**Filter fan for control cabinets**

**Who needs it and why**
Panel builders fit it in a cabinet's wall to blow filtered room air over warm electronics. Maintenance staff change the filter several times a year while the cabinet runs.

**What it must do**
- Deliver at least 50 m³/h with a clean G3 filter.
- Run continuously on 230 V, 50 Hz, at no more than 25 W.
- Keep the cabinet at IP54 (IEC 60529).
- Keep a 12 mm test finger off live and moving parts, from both sides, also with the filter out.

**Fitting**
- Cut-out 125 x 125 mm in sheet of 1, 1.5 and 2 mm; 126 x 126 mm in sheet of 2.5 and 3 mm.
- One person fits it from outside, without tools or further holes, pushing with at most 100 N.
- The panel builder connects his own three-core cable, up to 2.5 mm² a core. It must stay put under a 30 N pull.

**Filter change**
- From outside, by bare hand, with less than 50 N.
- Nothing may go back upside down if that would let water in.

**Limits**
- Front at most 160 x 160 mm, standing at most 8 mm off the panel.
- At most 80 mm deep behind the panel's outer face.
- At most 850 g.

**Surroundings**
Indoor machine halls, 0 to 50 °C, dust and splashes, no direct sun. Plastics to UL 94 V-0.

**Business**
- 50,000 a year.
- Factory cost at most 14 euros, everything included.
- We are a mid-sized maker of cabinet accessories with a tool room and an assembly line. Regular suppliers cover sheet metal, die casting, turned parts, extrusions, plastics moulding, rubber and foam, springs, motors, fans and electrical components.

---

## What the cut-out and the airflow demand

The air has to pass a filter and still arrive at 50 m³/h, or 0.0139 m³/s. The hole limits everything behind the front to 125 mm square.

The loads are small but awkward:

- **Weight:** a fan of about 550 g sits with its middle some 44 mm behind the panel's face. That is 5.4 N x 0.044 m = 0.24 N m.
- **Filter change:** up to 50 N pulls the unit out of the wall, mostly at the lower edge.
- **Seal:** it pushes the unit outward all its life, and the fitter must overcome it within 100 N.

## Choosing the fan first

I take a catalogue axial fan, 119 x 119 x 38 mm: 19 W, 160 m³/h free and 70 Pa shut. Catalogue frames above this size do not pass the hole. A 25 mm deep one saves 13 mm that I don't need and generally gives less pressure, which the filter consumes. A motor and impeller of our own would need development and tools that a 14 euro product cannot carry.

## Where everything goes in 80 mm

| Question | Taken | Alternative | Why it loses |
|---|---|---|---|
| Filter position | in a tray inside the cut-out | in front of the panel | slats 12 + mat 10 = 22 mm; only 8 allowed |
| Holding in the wall | moulded tongues rooted at the tray's back | tongues rooted at the flange | about 3.8 mm long on 3 mm sheet; strain 1.5 x 1.3 x 1.9 / 3.8² = 26% |
| | | separate steel springs | at least 200,000 more pieces a year, at four a unit |
| Terminals | in a corner between the fan's flanges | beside the fan | 119 + 12 mm of strip = 131 mm; does not pass the hole |
| Cover | pulls straight off | hinged | more moving joints and tooling, against the cost aim |

From front to back: slats, a 12 mm mat squeezed to 10, a finger grid, the fan and a guard. The last screw heads end 69 mm behind the panel's face.

## Gripping five thicknesses of sheet

Eight tongues, four at the top and four at the bottom, are 10 mm wide and 1.3 mm thick. They point from the tray's back toward the flange. The cut edge bends them 2.4 mm over a length of 19.2 mm:

- strain 1.5 x 1.3 x 2.4 / 19.2² = 1.3%, acceptable for ABS bent once, as it yields at about 2%;
- force 3 x 2,300 x 1.83 x 2.4 / 19.2³ = 4.3 N each.

Each tongue has two 1 mm steps. One of each pair suits 1 and 2 mm sheet, the other 1.5 mm and 2.5 to 3 mm. So four tongues carry the load on any sheet.

With the cover pulled at the notch in its lower rim, a lower tongue on 3 mm sheet carries most: 49 / 4 N from the seal, 50 x 135 / 125 / 2 N from the pull and 0.24 / 0.125 / 2 N from the weight, together 40 N. It loads the tongue as a strut. With pinned ends that buckles at π² x 2,300 x 1.83 / 20² = 104 N.

The tongues bend into recesses with a closed wall behind them, so no slot leads from the wet side into the cabinet.

## Sealing without a hard push

A foam ring 3 mm wide and 3 mm thick sits in a 1.4 mm groove. With the flange 0.8 mm off the sheet it is squeezed by 27%. Its area is 528 x 3 = 1,585 mm², so 20 kPa gives 32 N. The hardest latching is on 3 mm sheet: about 62 N for the foam and 15 N for the tongues.

## Letting air in and water out

Nine slats stand over a sloping sill. Air rises between them through more than 5,000 mm². The grid leaves about 4,700 mm² over the blades and the guard about 5,200. At the grid 0.0139 / 0.0047 = 3 m/s, a dynamic pressure of 5 Pa, so most of the fan's pressure is left for the mat.

The slats press the mat on to an endless seat round the inlet, which stops air going round it. Water that gets in falls to a gutter sloping 3.5° outward and leaves by two drains of 20 x 1.5 mm. The seat's lower side stands 9.8 mm above the gutter's inner end. The fan can lift water by 70 / 9.81 = 7.1 mm.

## Changing the mat by hand

Four tabs with eyes spring over ramped catches. Each bends 0.6 mm, which takes 4.4 N. On a 45° ramp with friction of 0.3 that becomes 8 N of pull, or 33 N if all four let go together. A fingertip notch in the lower rim starts it. Upside down, two keys butt on ribs in the tray and the cover stays out.

With the mat out, the grid guards the blades. Its gaps are at most 5.7 mm; the hub is 3 mm behind it and the blades 6 mm.

## Wiring inside the fan's outline

A carrier stands on the fan's duct, held by the two screws of that corner, which run on into its cheeks. It holds a three-way strip and an eye for a cable tie. At 30 N with a lever of 8 mm, the eye's 12 x 2 mm root sees 240 / 8 = 30 MPa. The fan's metal frame is earthed by a short wire to its M4 point.

## Pieces and how they are made

At 50,000 a year moulds pay, and they put tongues, catches, grid and gutter into one piece.

| Piece | Material | Process | What it asks of the shape |
|---|---|---|---|
| Housing | ABS V0 | injection moulding, two slides | recesses open to the side; floor windows behind the catches |
| Cover | ABS V0 | injection moulding, two slides | mould halves meet between the slats; slides form the eyes |
| Name plate | ABS V0 | injection moulding | draft; pegs on one side |
| Guard | PC-ABS V0 | injection moulding | slots straight through |
| Terminal carrier | PA6 V0 | injection moulding, two side pins | feet and bosses point one way |
| Gasket | polyurethane foam | die cutting | flat, even ring |

ABS suits indoor use without sun. The guard lies against the motor plate, so it gets the more heat-resistant PC-ABS. PA6 takes formed threads and insulates the terminals.

Bought: fan with leads, G3 mat 120 x 120 x 12 mm, terminal strip, earth wire, thread-rolling M5 screws and small fasteners.

## Building it from the fan outward

1. Screw the strip to its carrier.
2. Screw the guard to the fan at three corners; it closes the channel of the motor leads.
3. Slide the carrier into the fourth corner and drive that screw through guard and flange into it.
4. Connect the leads and the earth wire.
5. Stick the gasket in the housing. Screw the housing to the fan from inside the tray.
6. Glue the name plate to the cover, lay in the mat, snap the cover on.
7. Test earth, insulation and current.

## Checking against the brief

| Target | Verdict |
|---|---|
| 50 m³/h | to be tested; I estimate about 60 |
| 230 V, 50 Hz, 25 W, continuous | met by the fan's rating, 19 W |
| IP54 | to be tested |
| 12 mm finger | met for the openings, 5.7 mm at most, and 3.6 mm at the live terminals; grid stiffness to be tested |
| Cut-outs, five sheets | met: tray 124 x 124.4 mm, a step for each sheet |
| Fitting without tools or holes, 100 N | no tools or holes: met; force to be tested, about 80 N calculated |
| Cable, 3 x 2.5 mm² | met by the strip |
| Cable pull 30 N | to be tested, 30 MPa calculated |
| Filter change under 50 N | to be tested, 33 N calculated |
| Not upside down | met, keys butt |
| Front 160 mm, 8 mm proud | met: 145 mm; 7.2 mm at the name plate on 2.5 mm sheet |
| Depth 80 mm | met, 69 mm |
| 850 g | met, 745 g; in aluminium at the same walls the moulded pieces would take it to nearly 1 kg |
| 0 to 50 °C, V-0 | V-0 grades chosen for the moulded pieces, but not yet shown to hold V-0 at 0.9 mm, the housing's thinnest walls; foam and mat have no rating yet. Suppliers must prove all three, or walls and materials change; temperature to be tested |
| 14 euros | not costed; catalogue fan, moulded tongues and pull-off cover serve it, but parts, assembly and tool share must be added up before release |

Weak spots still open, to be settled before release:

- On 2.5 mm sheet the foam is squeezed by only about 20%. If the IP54 test shows a leak there, that sheet needs a step of its own.
- The mould's parting leaves a level sight line of 0.5 mm between slats; the mat has to catch what passes, which the IP54 test must show.
- The walls behind the tongues are only 0.9 to 1.2 mm thick; if trial mouldings don't fill there, they must be thickened.
- Tongues on their second step stay bent and will relax somewhat. On 2.5 and 3 mm sheet the idle ones stay bent most, 1.9 mm or 1.0% strain; a long trial at 50 °C must show that they don't crack, or the housing needs a tougher plastic.
- The floor windows behind the catches are closed only by the fan's flange lying on them; if water passes, they need a seal.

design.py (build123d, millimetres) builds the pieces and their assembly, and ends with product, the parts list, where each made piece names the folder of its shop programs. Its other words: bodies: what moves as one, the first standing still; joins: how the copies of a body hold; joints: a tree, each at 0 in the pose drawn; after: joints that move first; holds_by: the pair that keeps a setting, or hand, or load; loose: taken away before the rest moves; order: each copy with the way it comes from, and how far; show: about six seconds of the product at work; stands: false if it is held, hung or bolted down; mounted: what a wall, door or bench holds; comes_out: pulls right out; part_of: the larger machine; limbs: a latch, tab or flap that bends as part of its piece; yearly: how many are made in a year; spec: the ratings, loads, sizes and flows of such a product; tools: tool points with their payload; harnesses: wires and cables with their ends, holds and runs, cut to length.

FILE: design.py
"""Enclosure filter fan, 230 V, IP54. In every piece but the terminals and fasteners z runs with the air, into the cabinet, and y is up."""
from math import cos, radians, sin, tan

from build123d import *


WALL = 2
DRAFT, FINE_DRAFT = 1, 0.5

# Cover
FRONT, CORNER, PANEL_Z, RIM = 145, 3.5, 5, 1.5
WINDOW_W, WINDOW_H, BOW_R = 115, 114.4, 410
SLATS, SLAT_PITCH, TOP_SLAT, SLAT_DEPTH = 10, 12.4, 47.5, 12  # the lowest slat is the sloping sill
SLAT_RISE, SLAT_NOSE, SLAT_T, SLAT_R = 10.6, 1.2, 1.5, 26  # backs of the slats
SILL_Z, SILL_TOP = 4.5, TOP_SLAT - (SLATS - 1) * SLAT_PITCH + SLAT_RISE
BAND_H, BAND_INSET, RIBS, RIB_PITCH = 0.5, 1.3, 32, 3.5
PLATE_W, PLATE_H, PLATE_T, PLATE_Y = 30, 10, 1.2, 66.2
PEG_D, PEG_PITCH = 2, 20
TAB_X, TAB_Y, TAB_W, TAB_T, TAB_END, EYE_Z, EYE_W, EYE_H = 57.6, 51, 8, 1.2, 14, 10.5, 4.5, 3.6
STAY_X, STAY_T = 19, 1.4
COLLAR_T, COLLAR_H, WINDOW_FALL, KEY_Y = 1.4, 116, 0.8, 38
DRAIN_X, DRAIN_W, DRAIN_Z, DRAIN_T, GRIP_W = 26, 20, 1.1, 1.5, 26

# Housing, for the trade's 125 x 125 cut-out (126 x 126 in sheet over 2 thick)
CUTOUT, TRAY_W, TRAY_H, FAN_Z = 125, 124, 121.2, 31
FLOOR_Z = FAN_Z - WALL
FLANGE, CUTOUT_PLAY, ROOM_W, ROOM_H, LEAD_IN = 141.4, 0.6, 120.4, 116.4, 1
POCKET_X, POCKET_Y, POCKET_FALL, GUTTER_W = 38.2, 59.35, 0.7, 73
CLIP_W, CLIP_ROOT, CLIP_NECK, CLIP_PRELOAD, LEDGE, LIP = 10, 28, 15, 0.4, 1, 0.6
CLIPS = {44.8: (1, 2), 56.4: (1.5, 2.6)}  # each tongue's place and the sheets of its two steps; the last takes 2.5 to 3
STAND_OFF = 0.8  # of the flange from the sheet, where the gasket is squeezed by 27%
CREST_Y, CREST_Z = CUTOUT / 2 + CLIP_PRELOAD + 2 * LEDGE, 8.8
GUIDE_X, GUIDE_W, CATCH_X, CATCH_Z = 58.3, 3, 57.5, 11.7
CATCH_FOOT = (GUIDE_X, CATCH_Z + GUIDE_X - CATCH_X)
SEAT_W, SEAT_TOP, DAM_Y, SEAT_R, SEAT_T = 111, 54.5, -49, 26, 1.5
GRID_RINGS, RING_T, RING_DEPTH, GRID_BAR, GRID_PITCH = range(9, 52, 6), 1.5, 5, 2, 27
GASKET, GASKET_R, GASKET_W, GASKET_T, GROOVE = 137, 6, 3, 3, 1.4
MAT, MAT_R, MAT_T, MAT_ROOM = 120, 1, 12, 10
SEAT_Z = SLAT_DEPTH + MAT_ROOM

# Bought fan; z from its inlet face
FAN, FAN_R, FAN_DEPTH, FAN_FLANGE, HOLES, HOLE_D = 119, 7.5, 38, 5, 104.8, 4.5
DUCT_R, BORE_R, MOUTH_R, WEB_R, WEB_T = 59, 57, 62, 69, 2.5
STRUT_Z, STRUT_ANGLE, MOTOR_PLATE_R, STATOR_R, STATOR_Z = FAN_DEPTH - FAN_FLANGE, -35, 28, 22, 5
CHANNEL_W, CHANNEL_Z, NOTCH_R = 4, 34.6, 62.5
EARTH_X, EARTH_Y, EARTH_Z, LUG_T, LOCK_T = 55, -33, 25, 0.8, 0.5
BLADES, BLADE_SPAN, TIP_R, HUB_R, HUB_Z, ROTOR_END = 5, 52, 56, 31.4, 1, 31.5

# Guard and terminals
GUARD_RIM, GUARD_T, GUARD_SEAT = 3.5, 2.5, 2  # plate behind the rim
GUARD_SLOTS, GUARD_PITCH, GUARD_GAP, SCREW_HOLE = 5, 6.4, 4.8, 5.5
STRIP_ANGLE, STRIP_R, STRIP_Y, STRIP_W, STRIP_H, POLE_PITCH = -45, 64.5, -1.5, 16, 7, 8
CARRIER_L, CHEEK_T, CHEEK_W, CHEEK_HOLE, TIE_END = FAN_DEPTH - 2 * FAN_FLANGE - 0.2, 2.7, 10, 4.2, -19

CORNERS = GridLocations(HOLES, HOLES, 2, 2).locations
STRIP_CORNER = CORNERS[2]
CHEEK_Z = STRIP_CORNER.position.length - STRIP_R
CARRIER_SEAT = Rot(0, 0, STRIP_ANGLE) * Plane((STRIP_R, 0, FAN_DEPTH / 2), (0, 0, -1), (1, 0, 0)).location
STRIP_SEAT = CARRIER_SEAT * Pos(0, STRIP_Y, 0)
STRIP_HOLES = [Pos(side * POLE_PITCH / 2, STRIP_Y, 0) for side in (-1, 1)]
EARTH_SEAT = Location((EARTH_X, EARTH_Y, EARTH_Z), (0, 90, 0))


def level(z):
    return Plane.XY.offset(z)


def section(plane, *points):
    with BuildSketch(plane) as s:
        Polygon(*points, align=None)
    return s.sketch


def oblong(z, width, height, radius=0, at=(0, 0)):
    with BuildSketch(level(z)) as s:
        with Locations(at):
            RectangleRounded(width, height, radius) if radius else Rectangle(width, height)
    return s.sketch


def disc(z, radius, bore_radius=0):
    with BuildSketch(level(z)) as s:
        Circle(radius)
        if bore_radius:
            Circle(bore_radius, mode=Mode.SUBTRACT)
    return s.sketch


def funnel(*rows):
    """A body through oblongs, each (z, width, height[, radius])."""
    with BuildPart() as body:
        loft([oblong(*row) for row in rows], ruled=True)
    return body.part


def clipped_square(z, size):
    with BuildSketch(level(z)) as s:
        Rectangle(size, size)
        chamfer(s.vertices(), CORNER - 0.3 * (FRONT - size))
    return s.sketch


def bowed_window(z, grow, height=WINDOW_H):
    radius, y = BOW_R + grow, height / 2
    waist = WINDOW_W / 2 + grow
    x = waist - radius + (radius**2 - y**2) ** 0.5
    with BuildSketch(level(z)) as s:
        with BuildLine():
            for side in (-1, 1):
                ThreePointArc((side * x, -y), (side * waist, 0), (side * x, y))
                Line((-x, side * y), (x, side * y))
        make_face()
    return s.sketch


def four_corners(shape):
    pair = [shape, shape.mirror(Plane.YZ)]
    return pair + [one.mirror(Plane.XZ) for one in pair]


def louvre_gaps(outside):
    """The room over each slat, open to the outside, or under it, open to the mat."""
    shut_off = (SLAT_PITCH - SLAT_NOSE - SLAT_RISE) / SLAT_DEPTH
    with BuildSketch() as gap:  # (height, depth)
        with BuildLine():
            if outside:
                nose, back = (0, 0), (SLAT_RISE, SLAT_DEPTH)
                Polyline(nose, (SLAT_PITCH - SLAT_NOSE, 0), back)
            else:
                nose, back = (-SLAT_NOSE * (1 + shut_off), SLAT_NOSE), (SLAT_RISE - SLAT_T, SLAT_DEPTH)
                Polyline(nose, (SLAT_RISE - SLAT_PITCH, SLAT_DEPTH), back)
            RadiusArc(nose, back, -SLAT_R)
        make_face()
    with BuildPart() as gaps:
        with BuildSketch(Plane.YZ):
            with Locations(*[(TOP_SLAT - i * SLAT_PITCH, 0) for i in range(SLATS)]):
                add(gap.sketch)
        extrude(amount=FRONT / 2, both=True)
        if outside:
            loft([bowed_window(0, 0), bowed_window(SLAT_DEPTH, -0.2, WINDOW_H - 2 * WINDOW_FALL)], mode=Mode.INTERSECT)
            sill = section(Plane.YZ, (-WINDOW_H / 2, SLAT_DEPTH), (-WINDOW_H / 2, SILL_Z), (SILL_TOP - 1.4, 7.5), (SILL_TOP, SLAT_DEPTH))
            extrude(sill, FRONT, both=True, mode=Mode.SUBTRACT)
        else:  # open under the sill, so that no water stands there
            loft([bowed_window(0, 0.05, COLLAR_H + WALL), bowed_window(SLAT_DEPTH, 0.2, COLLAR_H + WALL)], mode=Mode.INTERSECT)
    return gaps.part


def drains(z, depth):
    """Two channels between the cover and the flange, from the gutter down and out."""
    with BuildPart() as channels:
        for x in (-DRAIN_X, DRAIN_X):
            extrude(oblong(z, DRAIN_W, FRONT - COLLAR_H - 1, at=(x, -FRONT / 2)), depth, taper=3)
    return channels.part


def make_cover():
    with BuildPart() as tab:  # snaps over a catch in the housing
        extrude(oblong(WALL, TAB_T, TAB_W, at=(TAB_X, TAB_Y)), TAB_END - WALL, taper=FINE_DRAFT)
        with Locations((TAB_X, TAB_Y, EYE_Z)):
            Box(2 * TAB_T, EYE_W, EYE_H, mode=Mode.SUBTRACT)
    with BuildPart() as cover:
        extrude(clipped_square(PANEL_Z, FRONT), -PANEL_Z - BAND_H, taper=DRAFT)
        extrude(clipped_square(PANEL_Z, FRONT - 2 * RIM), WALL - PANEL_Z, taper=DRAFT, mode=Mode.SUBTRACT)
        # Ribbed side bands
        extrude(bowed_window(0, BAND_INSET, FRONT + WALL), -BAND_H, mode=Mode.SUBTRACT)
        with BuildSketch(Plane.YZ):
            with Locations((0, -BAND_H)), GridLocations(RIB_PITCH, 0, RIBS + 1, 1):
                Polygon((-0.6, 0), (0.6, 0), (0.2, 0.4), (-0.2, 0.4), align=None)
        extrude(amount=FRONT, both=True, mode=Mode.SUBTRACT)
        # Collar and slats
        loft([bowed_window(WALL, COLLAR_T, COLLAR_H), bowed_window(SLAT_DEPTH, COLLAR_T - 0.2, COLLAR_H - WINDOW_FALL)])
        add(louvre_gaps(outside=False), mode=Mode.SUBTRACT)
        for x in (-STAY_X, STAY_X):  # stays tie the slats together from behind
            extrude(oblong(SLAT_NOSE, STAY_T, WINDOW_H, at=(x, 0)), TAB_END - SLAT_NOSE, taper=FINE_DRAFT)
        add(louvre_gaps(outside=True), mode=Mode.SUBTRACT)
        # Raised seat of the name plate
        loft([section(level(0), (-19.5, 59.6), (19.5, 59.6), (17.5, 72.3), (-17.5, 72.3)),
              section(level(-PLATE_T), (-17.8, 60.1), (17.8, 60.1), (16.1, 72.2), (-16.1, 72.2))])
        extrude(oblong(-PLATE_T, PLATE_W + 0.5, PLATE_H + 0.5, at=(0, PLATE_Y)), PLATE_T, taper=DRAFT, mode=Mode.SUBTRACT)
        with Locations((0, PLATE_Y)), GridLocations(PEG_PITCH, 0, 2, 1):
            Hole(PEG_D / 2 + 0.05)
        add(four_corners(tab.part))
        for side in (-1, 1):  # upside down, these keys butt on two ribs in the housing
            extrude(oblong(WALL, 3.4, TAB_T + 0.3, at=(side * (GUIDE_X - 0.2), KEY_Y)), SLAT_DEPTH - WALL, taper=FINE_DRAFT)
        # The lower rim is open at the drains, and between them for a fingertip
        add(drains(PANEL_Z, DRAIN_Z - PANEL_Z), mode=Mode.SUBTRACT)
        extrude(oblong(PANEL_Z, GRIP_W, 4 * RIM, at=(0, -FRONT / 2)), WALL - PANEL_Z, taper=3, mode=Mode.SUBTRACT)
    return cover.part


def make_name_plate():
    with BuildPart() as plate:
        extrude(oblong(0, PLATE_W, PLATE_H), -PLATE_T, taper=3)
        with BuildSketch():
            with GridLocations(PEG_PITCH, 0, 2, 1):
                Circle(PEG_D / 2)
        extrude(amount=WALL - 0.2, taper=DRAFT)
    return plate.part


def guide_rib(y, *face):
    """On the side wall; its ramp centres the cover."""
    wall = ROOM_W / 2 + 0.2
    with BuildPart() as rib:
        side = section(Plane.XZ.offset(-y), (wall, FLOOR_Z), (wall, WALL + LEAD_IN), (GUIDE_X + 0.2, PANEL_Z), *face)
        extrude(side, GUIDE_W, both=True)
        extrude(oblong(FLOOR_Z, FRONT, GUIDE_W, at=(0, y)), -FLOOR_Z, taper=FINE_DRAFT, mode=Mode.INTERSECT)
    return rib.part


def catch_windows():
    """Each catch is moulded through the floor beside a screw, where the fan's flange shuts the window."""
    with BuildPart() as window:
        side = section(Plane.XZ.offset(-TAB_Y), (CATCH_X, CATCH_Z), CATCH_FOOT, (GUIDE_X + 0.2, FAN_Z), (CATCH_X - 0.6, FAN_Z))
        extrude(side, GUIDE_W / 2 + 0.2, both=True)
    return four_corners(window.part)


def gasket_outline(z, play=0):
    with BuildSketch(level(z)) as s:
        RectangleRounded(GASKET + 2 * play, GASKET + 2 * play, GASKET_R + play)
        inner = GASKET - 2 * (GASKET_W + play)
        RectangleRounded(inner, inner, GASKET_R - GASKET_W - play, mode=Mode.SUBTRACT)
    return s.sketch


def clip_outline(x, sheets):
    """A tongue that rises from the tray's back toward the flange. A step bears behind the sheet, and the riser
    before it on the cut edge: the load runs along the tongue, and presses it outward."""
    lean = (CREST_Y - TRAY_H / 2) / (FLOOR_Z - CREST_Z)
    steps = []
    for i, sheet in enumerate(sheets):
        bent = CLIP_PRELOAD + i * LEDGE  # held in so far by the cut edge, the step comes nearer the flange
        steps += [(CUTOUT / 2 + bent + rise, PANEL_Z + STAND_OFF + sheet + lean * bent) for rise in (0, LEDGE)]
    lip_y, lip_z = steps[0][0], steps[0][1] - LIP
    return section(Plane.YZ.offset(x), (FAN / 2, FAN_Z), (FAN / 2, CLIP_ROOT), (lip_y - LIP, CLIP_NECK), (lip_y - LIP, lip_z),
                   (lip_y, lip_z), *steps, (CREST_Y, CREST_Z), (TRAY_H / 2, FLOOR_Z))


def clip_tongue(x, sheets):
    with BuildPart() as tongue:
        extrude(clip_outline(x, sheets), CLIP_W, both=True)
        extrude(oblong(FAN_Z, CLIP_W, FRONT, at=(x, 0)), -FAN_Z, taper=-FINE_DRAFT, mode=Mode.INTERSECT)
    return tongue.part


def clip_pocket():
    """The closed wall steps in under the tongues."""
    ends = [section(Plane.YZ.offset(x), (y, PANEL_Z), (y - POCKET_FALL, CLIP_ROOT), (FAN / 2, CLIP_ROOT), (FAN / 2, FAN_Z), (CREST_Y, FAN_Z), (CREST_Y, PANEL_Z))
            for x, y in ((POCKET_X, POCKET_Y), (CUTOUT / 2, POCKET_Y - 0.22))]
    with BuildPart() as pocket:  # open to the side for a slide
        loft(ends, ruled=True)
    return pocket.part


def mat_seat(z, grow=0):
    return oblong(z, SEAT_W + 2 * grow, SEAT_TOP - DAM_Y + 2 * grow, SEAT_R + grow, at=(0, (SEAT_TOP + DAM_Y) / 2))


def inlet_grid():
    """Rings that keep fingers from the blades, and deeper bars that carry the mat; both stand back from the fan."""
    with BuildPart() as grid:
        with BuildSketch(Plane.XZ):
            with Locations(*[(r, FLOOR_Z - RING_DEPTH / 2) for r in GRID_RINGS]):
                Trapezoid(RING_T, RING_DEPTH, 90 - DRAFT, rotation=180)
        revolve()
        bars = [oblong(FLOOR_Z, GRID_BAR, ROOM_H, at=(i * GRID_PITCH, 0)) for i in (-1, 0, 1)] + [oblong(FLOOR_Z, ROOM_W, GRID_BAR)]
        for bar in bars:
            extrude(bar, SEAT_Z - FLOOR_Z, taper=DRAFT)
        extrude(mat_seat(FLOOR_Z, SEAT_T / 2), -FLOOR_Z, mode=Mode.INTERSECT)
    return grid.part


def make_housing():
    mouth_z, mouth_h, seat_h = WALL + LEAD_IN, CUTOUT - CUTOUT_PLAY, FLOOR_Z - SEAT_Z
    walls = TRAY_W - ROOM_W
    with BuildPart() as opening:
        extrude(disc(FLOOR_Z, BORE_R), WALL, taper=-DRAFT)
        extrude(mat_seat(FLOOR_Z), WALL, mode=Mode.INTERSECT)
    with BuildPart() as housing:
        extrude(clipped_square(WALL, FLANGE), PANEL_Z - WALL, taper=DRAFT)
        # Top and bottom rise without a step from the fan's edge, and centre the tray in the cut-out
        add(funnel((PANEL_Z, TRAY_W, mouth_h), (FLOOR_Z, TRAY_W - 0.8, TRAY_H), (FAN_Z, TRAY_W - 1, FAN)))
        # The room, and between the clips a gutter that falls toward the outside
        for width, front, back in ((ROOM_W, ROOM_H, ROOM_H - 2 * POCKET_FALL), (GUTTER_W, mouth_h - walls, TRAY_H - walls)):
            add(funnel((WALL, width + 2 * LEAD_IN, front + 2 * LEAD_IN, 1 + LEAD_IN), (mouth_z, width, front, 1), (FLOOR_Z, width - 0.9, back, 1)), mode=Mode.SUBTRACT)
        add(drains(WALL, DRAIN_Z + DRAIN_T - WALL), mode=Mode.SUBTRACT)
        extrude(oblong(WALL, GRIP_W, 1.6, at=(0, -FLANGE / 2)), PANEL_Z, mode=Mode.SUBTRACT)  # room for the fingertip
        extrude(gasket_outline(PANEL_Z, 0.3), -GROOVE, mode=Mode.SUBTRACT)
        # The mat seals on an endless seat, whose raised lower side dams water off the fan
        extrude(mat_seat(FLOOR_Z, SEAT_T), -seat_h, taper=DRAFT)
        extrude(mat_seat(FLOOR_Z), -seat_h, taper=-DRAFT, mode=Mode.SUBTRACT)
        add(opening.part, mode=Mode.SUBTRACT)
        add(inlet_grid())
        # Clips
        add(four_corners(clip_pocket()), mode=Mode.SUBTRACT)
        for x, sheets in CLIPS.items():
            add(four_corners(clip_tongue(x, sheets)))
        # Catches and keying ribs for the cover
        add(four_corners(guide_rib(TAB_Y, (GUIDE_X + 0.1, CATCH_Z - 2.5), (CATCH_X, CATCH_Z - 0.5), (CATCH_X, FLOOR_Z))))
        add(catch_windows(), mode=Mode.SUBTRACT)
        key_rib = guide_rib(-KEY_Y, (GUIDE_X - 0.1, FLOOR_Z))
        add([key_rib, key_rib.mirror(Plane.YZ)])
        with Locations(CORNERS):
            Hole(SCREW_HOLE / 2)
    return housing.part


def make_gasket():  # soft microcellular polyurethane: 20 kPa at 25% squeeze, 35 kPa at 40%
    with BuildPart() as gasket:
        extrude(gasket_outline(0), GASKET_T)
    return gasket.part


def make_filter_mat():
    """A plain square of soft fleece as it lies: squeezed between slats and seat, and pressed in by walls and ribs."""
    with BuildPart() as mat:
        extrude(oblong(0, MAT, ROOM_H - POCKET_FALL / 2, MAT_R), MAT_ROOM)
        extrude(oblong(0, GUTTER_W + 1, MAT, MAT_R), MAT_ROOM, taper=3)
        with Locations((0, TAB_Y), (0, -TAB_Y), (0, -KEY_Y)), GridLocations(MAT, 0, 2, 1):
            Box(MAT - 2 * GUIDE_X - 0.4, GUIDE_W - 0.4, 2 * MAT_ROOM, mode=Mode.SUBTRACT)
    return mat.part


def make_fan_frame():
    """The bought fan's fixed part."""
    with BuildPart() as mouth:  # bell mouth, cut flat at the four sides
        revolve(section(Plane.XZ, (0, 0), (MOUTH_R, 0), (BORE_R, FAN_FLANGE), (0, FAN_FLANGE)))
        extrude(oblong(0, FAN - 3, FAN - 3), FAN_FLANGE, taper=3, mode=Mode.INTERSECT)
    with BuildPart() as frame:
        half = [(0, 0), (FAN, 0), (FAN, FAN_FLANGE), (MOUTH_R, FAN_FLANGE), (DUCT_R, FAN_FLANGE + 4)]
        revolve(section(Plane.XZ, *half, *[(r, FAN_DEPTH - z) for r, z in reversed(half)]))
        extrude(oblong(0, FAN, FAN, FAN_R), FAN_DEPTH, mode=Mode.INTERSECT)
        with BuildSketch():  # a web in each corner but that of the leads
            for i in (1, 2, 3):
                Rectangle(WEB_R, WEB_T, STRIP_ANGLE + 90 * i, align=(Align.MIN, Align.CENTER))
        extrude(amount=FAN_DEPTH)
        extrude(EARTH_SEAT * disc(-12, 4.4), 12, taper=2)  # earth boss
        extrude(disc(0, BORE_R), FAN_DEPTH, mode=Mode.SUBTRACT)
        add([mouth.part, mouth.part.mirror(level(FAN_DEPTH / 2))], mode=Mode.SUBTRACT)
        # Struts, motor plate and stator; the leads lie in one strut and leave by a notch in the flange
        with BuildSketch(level(STRUT_Z)):
            Circle(MOTOR_PLATE_R)
            for i, width in enumerate((CHANNEL_W + 3.6, 3.6, 3.6, 3.6)):
                Rectangle(NOTCH_R, width, STRUT_ANGLE + 90 * i, align=(Align.MIN, Align.CENTER))
        extrude(amount=FAN_FLANGE)
        extrude(disc(STATOR_Z, STATOR_R), STRUT_Z - STATOR_Z)
        for start, width, floor in ((MOTOR_PLATE_R, CHANNEL_W, CHANNEL_Z), (NOTCH_R, CHANNEL_W + 2, STRUT_Z)):
            extrude(Rot(0, 0, STRUT_ANGLE) * oblong(floor, FAN, width, at=(start + FAN / 2, 0)), FAN_FLANGE, mode=Mode.SUBTRACT)
        with Locations(CORNERS):
            Hole(HOLE_D / 2)
        with Locations(EARTH_SEAT):
            Hole(4 / 2, 12)  # M4
    return frame.part


def make_impeller():
    """The bought fan's turning part; its cambered blades are steep at the hub and flat at the tip."""
    lead, trail = 4, ROTOR_END - 2
    with BuildPart() as blade:
        for x, edge, camber in ((26, 1.6, 2.4), (TIP_R + 1, 1.1, 2.8)):
            y = x * tan(radians(BLADE_SPAN / 2))
            with BuildSketch(Plane.YZ.offset(x)):
                with BuildLine():
                    SagittaArc((-y, lead), (y, trail), -camber)
                    SagittaArc((-y, lead + edge), (y, trail + edge), 0.6 - camber)
                    Line((-y, lead), (-y, lead + edge))
                    Line((y, trail), (y, trail + edge))
                make_face()
        loft()
    with BuildPart() as impeller:
        extrude(disc(HUB_Z, HUB_R), ROTOR_END - HUB_Z)
        fillet(impeller.edges().sort_by(Axis.Z)[0], 3)
        with PolarLocations(0, BLADES):
            add(blade.part)
        extrude(disc(0, TIP_R), ROTOR_END, mode=Mode.INTERSECT)
        extrude(disc(STATOR_Z - 0.1, STATOR_R + 0.1), ROTOR_END, mode=Mode.SUBTRACT)
    return impeller.part


def make_guard():
    with BuildPart() as guard:
        extrude(oblong(0, FAN, FAN, FAN_R), GUARD_RIM, taper=DRAFT)
        extrude(oblong(GUARD_T, FAN - 2 * RIM, FAN - 2 * RIM, FAN_R - RIM), GUARD_RIM, mode=Mode.SUBTRACT)
        with BuildSketch(Plane.XZ):
            with Locations(*[(BORE_R - GUARD_GAP / 2 - i * GUARD_PITCH, GUARD_T / 2) for i in range(GUARD_SLOTS)]):
                Trapezoid(GUARD_GAP, GUARD_T, 88, rotation=180)
        revolve(mode=Mode.SUBTRACT)
        for i, width in enumerate((CHANNEL_W + 0.5, WALL, WALL, WALL) * 2):  # a wide spoke shuts the lead channel
            extrude(Rot(0, 0, STRUT_ANGLE + 22.5 * i) * oblong(0, 2 * BORE_R + 1, width), GUARD_T, taper=2)
        with Locations(CORNERS):
            Hole(SCREW_HOLE / 2)
        for corner in CORNERS:
            extrude(corner * disc(GUARD_T, 5.2), GUARD_SEAT - GUARD_T, taper=3, mode=Mode.SUBTRACT)
    return guard.part


def make_terminal_carrier():
    """Stands on the duct between the fan's flanges; the two screws of that corner run on into its cheeks. z points outward."""
    gap, seat_l = STRIP_R - DUCT_R, CARRIER_L - 9
    with BuildPart() as cheek:
        extrude(oblong(0, CHEEK_T, CHEEK_W, at=((CARRIER_L - CHEEK_T) / 2, 0)), CHEEK_Z + CHEEK_W / 2, taper=FINE_DRAFT)
        fillet(cheek.edges().group_by(Axis.Z)[-1].filter_by(Axis.X), 4)
    with BuildPart() as carrier:
        extrude(oblong(0, CARRIER_L, STRIP_W, 1, at=(0, STRIP_Y)), -WALL, taper=DRAFT)
        # Eye for a cable tie round the supply cable
        extrude(oblong(0, 12, 12, 2, at=(0, TIE_END + 6)), -WALL, taper=DRAFT)
        extrude(oblong(0, 5.5, 2, 0.5, at=(0, TIE_END + 4)), -WALL, mode=Mode.SUBTRACT)
        for side in (-1, 1):  # feet
            extrude(oblong(-WALL, seat_l, 1.4, at=(0, STRIP_Y + side * (STRIP_W / 2 - 1))), -gap, taper=DRAFT)
        with Locations((0, 0, -STRIP_R)):
            Cylinder(DUCT_R, CARRIER_L, rotation=(0, 90, 0), mode=Mode.SUBTRACT)
        for hole in STRIP_HOLES:
            extrude(hole * disc(-WALL, 2.75), WALL + 0.3 - gap, taper=DRAFT)
        with Locations(STRIP_HOLES):
            Hole(2 / 2)
        add([cheek.part, cheek.part.mirror(Plane.YZ)])
        with Locations(Location((0, 0, CHEEK_Z), (0, 90, 0))):
            Hole(CHEEK_HOLE / 2)
    return carrier.part


def make_lock_washer():
    with BuildPart() as washer:
        extrude(disc(0, 9 / 2, 4.3 / 2), LOCK_T)
    return washer.part


def make_screw(d, length, head_h):
    """ISO 7045 pan head."""
    with BuildPart() as screw:
        extrude(disc(0, d), head_h)
        fillet(screw.edges().sort_by(Axis.Z)[-1], head_h / 2)
        extrude(disc(0, d / 2), -length)
        chamfer(screw.edges().sort_by(Axis.Z)[0], 0.12 * d)
        with Locations((0, 0, head_h)), PolarLocations(0, 2, angular_range=180):
            Box(d, d / 5, head_h, mode=Mode.SUBTRACT)
    return screw.part


def make_terminal_strip():
    with BuildPart() as strip:
        extrude(oblong(0, 3 * POLE_PITCH - 2, STRIP_W, 0.5), STRIP_H)
        clamps = GridLocations(POLE_PITCH, 7, 3, 2).locations
        with Locations((0, 0, STRIP_H + 2.5)), Locations(clamps):
            Cylinder(2.6, 5)
        with Locations((0, 0, STRIP_H + 5)), Locations(clamps):  # sunk clamp screws
            Cylinder(1.8, 7, mode=Mode.SUBTRACT)
            Box(3.2, 0.6, 8.4, mode=Mode.SUBTRACT)
        with Locations((0, 0, STRIP_H / 2)), GridLocations(POLE_PITCH, STRIP_W, 3, 2):
            Cylinder(1.6, 12, rotation=(90, 0, 0), mode=Mode.SUBTRACT)
        with GridLocations(POLE_PITCH, 0, 2, 1):
            Hole(2.8 / 2)
    return strip.part


UPRIGHT = Plane((0, 0, FRONT / 2), x_dir=(-1, 0, 0), z_dir=(0, 1, 0)).location


def fan(z=0):
    return UPRIGHT * Pos(0, 0, FAN_Z + z)


if __name__ == "__main__":
    fan_screw, guard_screw, strip_screw = make_screw(5, 10, 3.7), make_screw(5, 6, 3.7), make_screw(2.5, 12, 2.1)
    assembly = Compound(children=[
        UPRIGHT * make_housing(),  # Housing-1
        UPRIGHT * make_cover(),  # Cover-1
        UPRIGHT * Pos(0, PLATE_Y, 0) * make_name_plate(),  # Name plate-1
        UPRIGHT * Pos(0, 0, PANEL_Z - GROOVE) * make_gasket(),  # Gasket-1
        UPRIGHT * Pos(0, 0, SLAT_DEPTH) * make_filter_mat(),  # Filter mat-1
        fan() * make_fan_frame(),  # Fan frame-1
        fan() * make_impeller(),  # Impeller-1
        *[fan(-WALL) * corner * Rot(180, 0, 0) * fan_screw for corner in CORNERS],  # Fan screw
        fan(FAN_DEPTH) * make_guard(),  # Guard-1
        *[fan(FAN_DEPTH + GUARD_SEAT) * corner * guard_screw for corner in CORNERS if corner != STRIP_CORNER],  # Guard screw
        fan(FAN_DEPTH + GUARD_SEAT) * STRIP_CORNER * fan_screw,  # Carrier screw-1
        fan() * CARRIER_SEAT * make_terminal_carrier(),  # Terminal carrier-1
        fan() * STRIP_SEAT * make_terminal_strip(),  # Terminal strip-1
        *[fan() * CARRIER_SEAT * hole * Pos(0, 0, STRIP_H) * strip_screw for hole in STRIP_HOLES],  # Strip screw
        fan() * EARTH_SEAT * Pos(0, 0, LUG_T) * make_lock_washer(),  # Lock washer-1
        fan() * EARTH_SEAT * Pos(0, 0, LUG_T + LOCK_T) * make_screw(4, 8, 3.1),  # Earth screw-1
    ])


def point(x, y, z):
    """A point of the fan, in the product's frame."""
    return list((fan(z) * Pos(x, y, 0)).position)


def radial(angle, length=1):
    return [-length * cos(radians(angle)), 0, length * sin(radians(angle))]


def on_strut(r, z):
    return list((fan(z) * Rot(0, 0, STRUT_ANGLE) * Pos(r, 0, 0)).position)


def at_pole(pole):
    return list((fan() * STRIP_SEAT * Pos(pole * POLE_PITCH, STRIP_W / 2 - 2, STRIP_H / 2)).position)


def limb_box(x, y, *corners):
    spans = [sorted(sign * corner[i] for corner in corners) for i, sign in enumerate((x, y, 1))]
    return list(zip(*spans))


def copies(name, count):
    return [f"{name}-{i + 1}" for i in range(count)]


def put(names, way, travel):
    return {"put": names, "from": way, "travel": travel}


def forming_screw(name, d, pitch, length, finish="zinc steel"):
    """It forms its own thread in a plain hole."""
    return {"bought": name, "material": "case-hardening steel 16MnCr5", "finish": finish,
            "threads": [{"male": True, "d": d, "pitch": -pitch, "from": [0, 0, 0], "to": [0, 0, -length]}]}


OUTSIDE, INSIDE = [0, -1, 0], [0, 1, 0]
LEAD_Z, PE_Z = (CHANNEL_Z + FAN_DEPTH) / 2, FAN_DEPTH / 2 - POLE_PITCH
QUADRANTS = dict(enumerate(((1, 1), (-1, 1), (1, -1), (-1, -1)), 1))
TAB_BEND, CLIP_BEND = 5, 7.2
VOLTS, AMPS, HZ, WATTS = 230, 0.12, 50, 19
FAN_UNIT = (f"axial fan {FAN} x {FAN} x {FAN_DEPTH}, {VOLTS} V AC {HZ} Hz {WATTS} W, 2650 rpm, 160 m3/h, 70 Pa, "
            "impedance protected, with leads and M4 earth point")
BLACK = "#26272b plastic"
MADE = {
    "Cover": ("ABS V0", BLACK),
    "Name plate": ("ABS V0", BLACK),
    "Housing": ("ABS V0", BLACK),
    "Gasket": ("foam", "black rubber"),
    "Guard": ("PC-ABS V0", "#a4a4a8 plastic"),
    "Terminal carrier": ("PA6 V0", BLACK),
}

product = {
    "name": "Enclosure filter fan IP54",
    "yearly": 50000,
    "pieces": {
        **{name: {"folder": name.lower().replace(" ", "_"), "material": material, "finish": finish} for name, (material, finish) in MADE.items()},
        "Fan frame": {"bought": FAN_UNIT, "material": "aluminium A380", "finish": "#202124 paint", "grams": 360,
                      "threads": [{"male": False, "d": 4, "pitch": 0.7, "from": [EARTH_X, EARTH_Y, EARTH_Z], "to": [EARTH_X - 8, EARTH_Y, EARTH_Z]}]},
        "Impeller": {"bought": FAN_UNIT, "material": "PBT-GF30 V0", "finish": BLACK, "grams": 190},
        "Filter mat": {"bought": f"filter mat G3, bonded polyolefin fleece, {MAT} x {MAT} x {MAT_T}",
                       "material": "nonwoven fabric", "finish": "white felt", "grams": 3.5},
        "Fan screw": forming_screw("thread-rolling screw DIN 7500 C M5 x 10", 5, 0.8, 10),
        "Guard screw": forming_screw("thread-rolling screw DIN 7500 C M5 x 6", 5, 0.8, 6, "blackened steel"),
        "Carrier screw": forming_screw("thread-rolling screw DIN 7500 C M5 x 10", 5, 0.8, 10, "blackened steel"),
        "Strip screw": forming_screw("pan-head screw for plastics 2.5 x 12", 2.5, 1.1, 12),
        "Earth screw": {"bought": "ISO7045 M4x8"},
        "Lock washer": {"bought": "DIN137 M4"},
        "Terminal strip": {"bought": "screw terminal strip, 3 ways, pitch 8, 2.5 mm2, 400 V 16 A", "material": "PA6 V0", "finish": "white plastic", "grams": 7},
    },
    "bodies": {
        "housing": ["Housing-1"],
        "cover": ["Cover-1", "Name plate-1"],
        "mat": ["Filter mat-1"],
        "rotor": ["Impeller-1"],
    },
    "joins": [
        ["Name plate-1", "Cover-1", "glue"],  # solvent
        ["Gasket-1", "Housing-1", "glue"],
    ],
    "joints": [
        {"name": "spin", "type": "hinge", "on": "housing", "moves": "rotor", "at": point(0, 0, FAN_DEPTH / 2), "axis": OUTSIDE},
        {"name": "open", "type": "slide", "on": "housing", "moves": "cover", "at": point(0, 0, -FAN_Z), "axis": OUTSIDE, "range": [0, 90],
         "comes_out": True, "holds_by": ["Cover-1", "Housing-1"], "after": {f"tab {i}": TAB_BEND for i in QUADRANTS}},  # the pull itself cams the tabs aside
        {"name": "change mat", "type": "slide", "on": "housing", "moves": "mat", "at": point(0, 0, SLAT_DEPTH - FAN_Z), "axis": OUTSIDE,
         "range": [0, 55], "loose": True, "after": {"open": 90}},
    ],
    "limbs": [
        *[{"name": f"tab {i}", "of": "Cover-1", "box": limb_box(x, y, (TAB_X - 1, TAB_Y - 5, WALL + 0.1), (TAB_X + 1, TAB_Y + 5, TAB_END + 1)),
           "at": point(x * TAB_X, y * TAB_Y, WALL - FAN_Z), "axis": [0, 0, -x], "range": [0, TAB_BEND]} for i, (x, y) in QUADRANTS.items()],
        *[{"name": f"clip {i}{letter}", "of": "Housing-1",
           "box": limb_box(x, y, (at - CLIP_W / 2 - 0.5, FAN / 2 - 0.05, PANEL_Z + 0.5), (at + CLIP_W / 2 + 0.5, CREST_Y + 0.1, CLIP_ROOT - 0.1)),
           "at": point(x * at, y * (FAN + TRAY_H) / 4, CLIP_ROOT - FAN_Z), "axis": [y, 0, 0], "range": [0, CLIP_BEND]}
          for i, (x, y) in QUADRANTS.items() for letter, at in zip("ab", CLIPS)],
    ],
    "order": [
        {"put": ["Fan frame-1", "Impeller-1"]},
        {"group": "terminals", "steps": [
            {"put": ["Terminal carrier-1"]},
            put(["Terminal strip-1"], radial(STRIP_ANGLE), 30),
            put(copies("Strip screw", 2), radial(STRIP_ANGLE), 30)]},
        put(["Guard-1"], INSIDE, 15),
        put(copies("Guard screw", 3), INSIDE, 15),
        put(["@terminals"], radial(STRIP_ANGLE), 30),
        put(["Carrier screw-1"], INSIDE, 15),
        put(["Lock washer-1"], radial(0), 15),
        put(["Earth screw-1"], radial(0), 20),
        {"group": "tray", "steps": [{"put": ["Housing-1"]}, put(["Gasket-1"], INSIDE, 35)]},
        put(["@tray"], OUTSIDE, 20),
        put(copies("Fan screw", 4), OUTSIDE, 45),
        put(["Filter mat-1"], OUTSIDE, 30),
        {"group": "front", "steps": [{"put": ["Cover-1"]}, put(["Name plate-1"], OUTSIDE, 10)]},
        put(["@front"], OUTSIDE, 20),
    ],
    "harnesses": [
        {"name": "Motor leads", "after": "Carrier screw-1",
         "ends": {"fan": {"on": "Fan frame-1", "by": "lead", "at": on_strut(MOTOR_PLATE_R, LEAD_Z), "out": radial(STRUT_ANGLE),
                          "row": radial(STRUT_ANGLE + 90), "pitch": 1.4},
                  "strip": {"on": "Terminal strip-1", "by": "screw", "at": at_pole(-0.5), "out": radial(STRIP_ANGLE + 90), "row": OUTSIDE, "pitch": POLE_PITCH}},
         "runs": [{"via": ["fan", 52, on_strut(NOTCH_R, LEAD_Z), on_strut(NOTCH_R + 5, STRUT_Z - 2), "strip"], "dressed": True, "cover": "sleeve"}],
         "wires": [["L", "strip.1", "fan.1", "AWG22 PTFE brown", AMPS], ["N", "strip.2", "fan.2", "AWG22 PTFE blue", AMPS]]},
        {"name": "Earth", "after": "Earth screw-1",  # a short loop in the strip's own corner, inside the fan's outline
         "ends": {"strip": {"on": "Terminal strip-1", "by": "screw", "at": at_pole(1), "out": radial(STRIP_ANGLE + 90)},
                  "lug": {"on": "Earth screw-1", "by": "ring M4", "at": point(EARTH_X, EARTH_Y, EARTH_Z), "out": [0, 0, 1], "row": radial(0)}},
         "runs": [{"via": ["strip", 43, point(EARTH_X + 2, EARTH_Y + 13, PE_Z), point(DUCT_R - 0.6, EARTH_Y + 18, PE_Z + 5), "lug"], "dressed": True}],
         "wires": [["PE", "strip.1", "lug.1", "0.75 mm2 green-yellow"]]},
    ],
    "show": [
        {"move": {f"tab {i}": TAB_BEND for i in QUADRANTS}, "seconds": 0.2},
        {"move": {"open": 90}, "seconds": 0.8},
        {"move": {"change mat": 55}, "seconds": 0.6},
        {"move": {"spin": 1080}, "seconds": 2, "steady": True},
        {"move": {"change mat": 0}, "seconds": 0.6},
        {"move": {"open": 0}, "seconds": 0.8},
        {"move": {f"tab {i}": 0 for i in QUADRANTS}, "seconds": 0.2},
        {"move": {"spin": 1800}, "seconds": 1.3, "steady": True},
    ],
    "stands": False,
    "mounted": ["Housing-1"],
    "part_of": "control cabinet",
    "spec": {
        "size": [FRONT, 75, FRONT], "grams": 745,
        "volts": VOLTS, "amps": AMPS, "hz": HZ, "watts": WATTS, "watts_lost": 17, "cooling": "forced air",
        "ka": 1.5,  # cleared by a 6 A fuse in the cabinet
        "ip": "IP54",  # of the cabinet's wall with the fan in it, not of the motor
        "mates": [["Housing-1", f"panel cut-out {CUTOUT} x {CUTOUT}"], ["Fan frame-1", f"holes {HOLES}"], ["Fan frame-1", "M4"]],
        "swap": {"pull": OUTSIDE, "grip": "Cover-1", "release": "snap tabs", "live": True, "tools": False},
        "flows": [{"of": "air", "bar": 0.0006, "in": point(10, -6, 1 - FAN_Z), "out": point(0, 42, FAN_DEPTH + 1)}],
    },
}
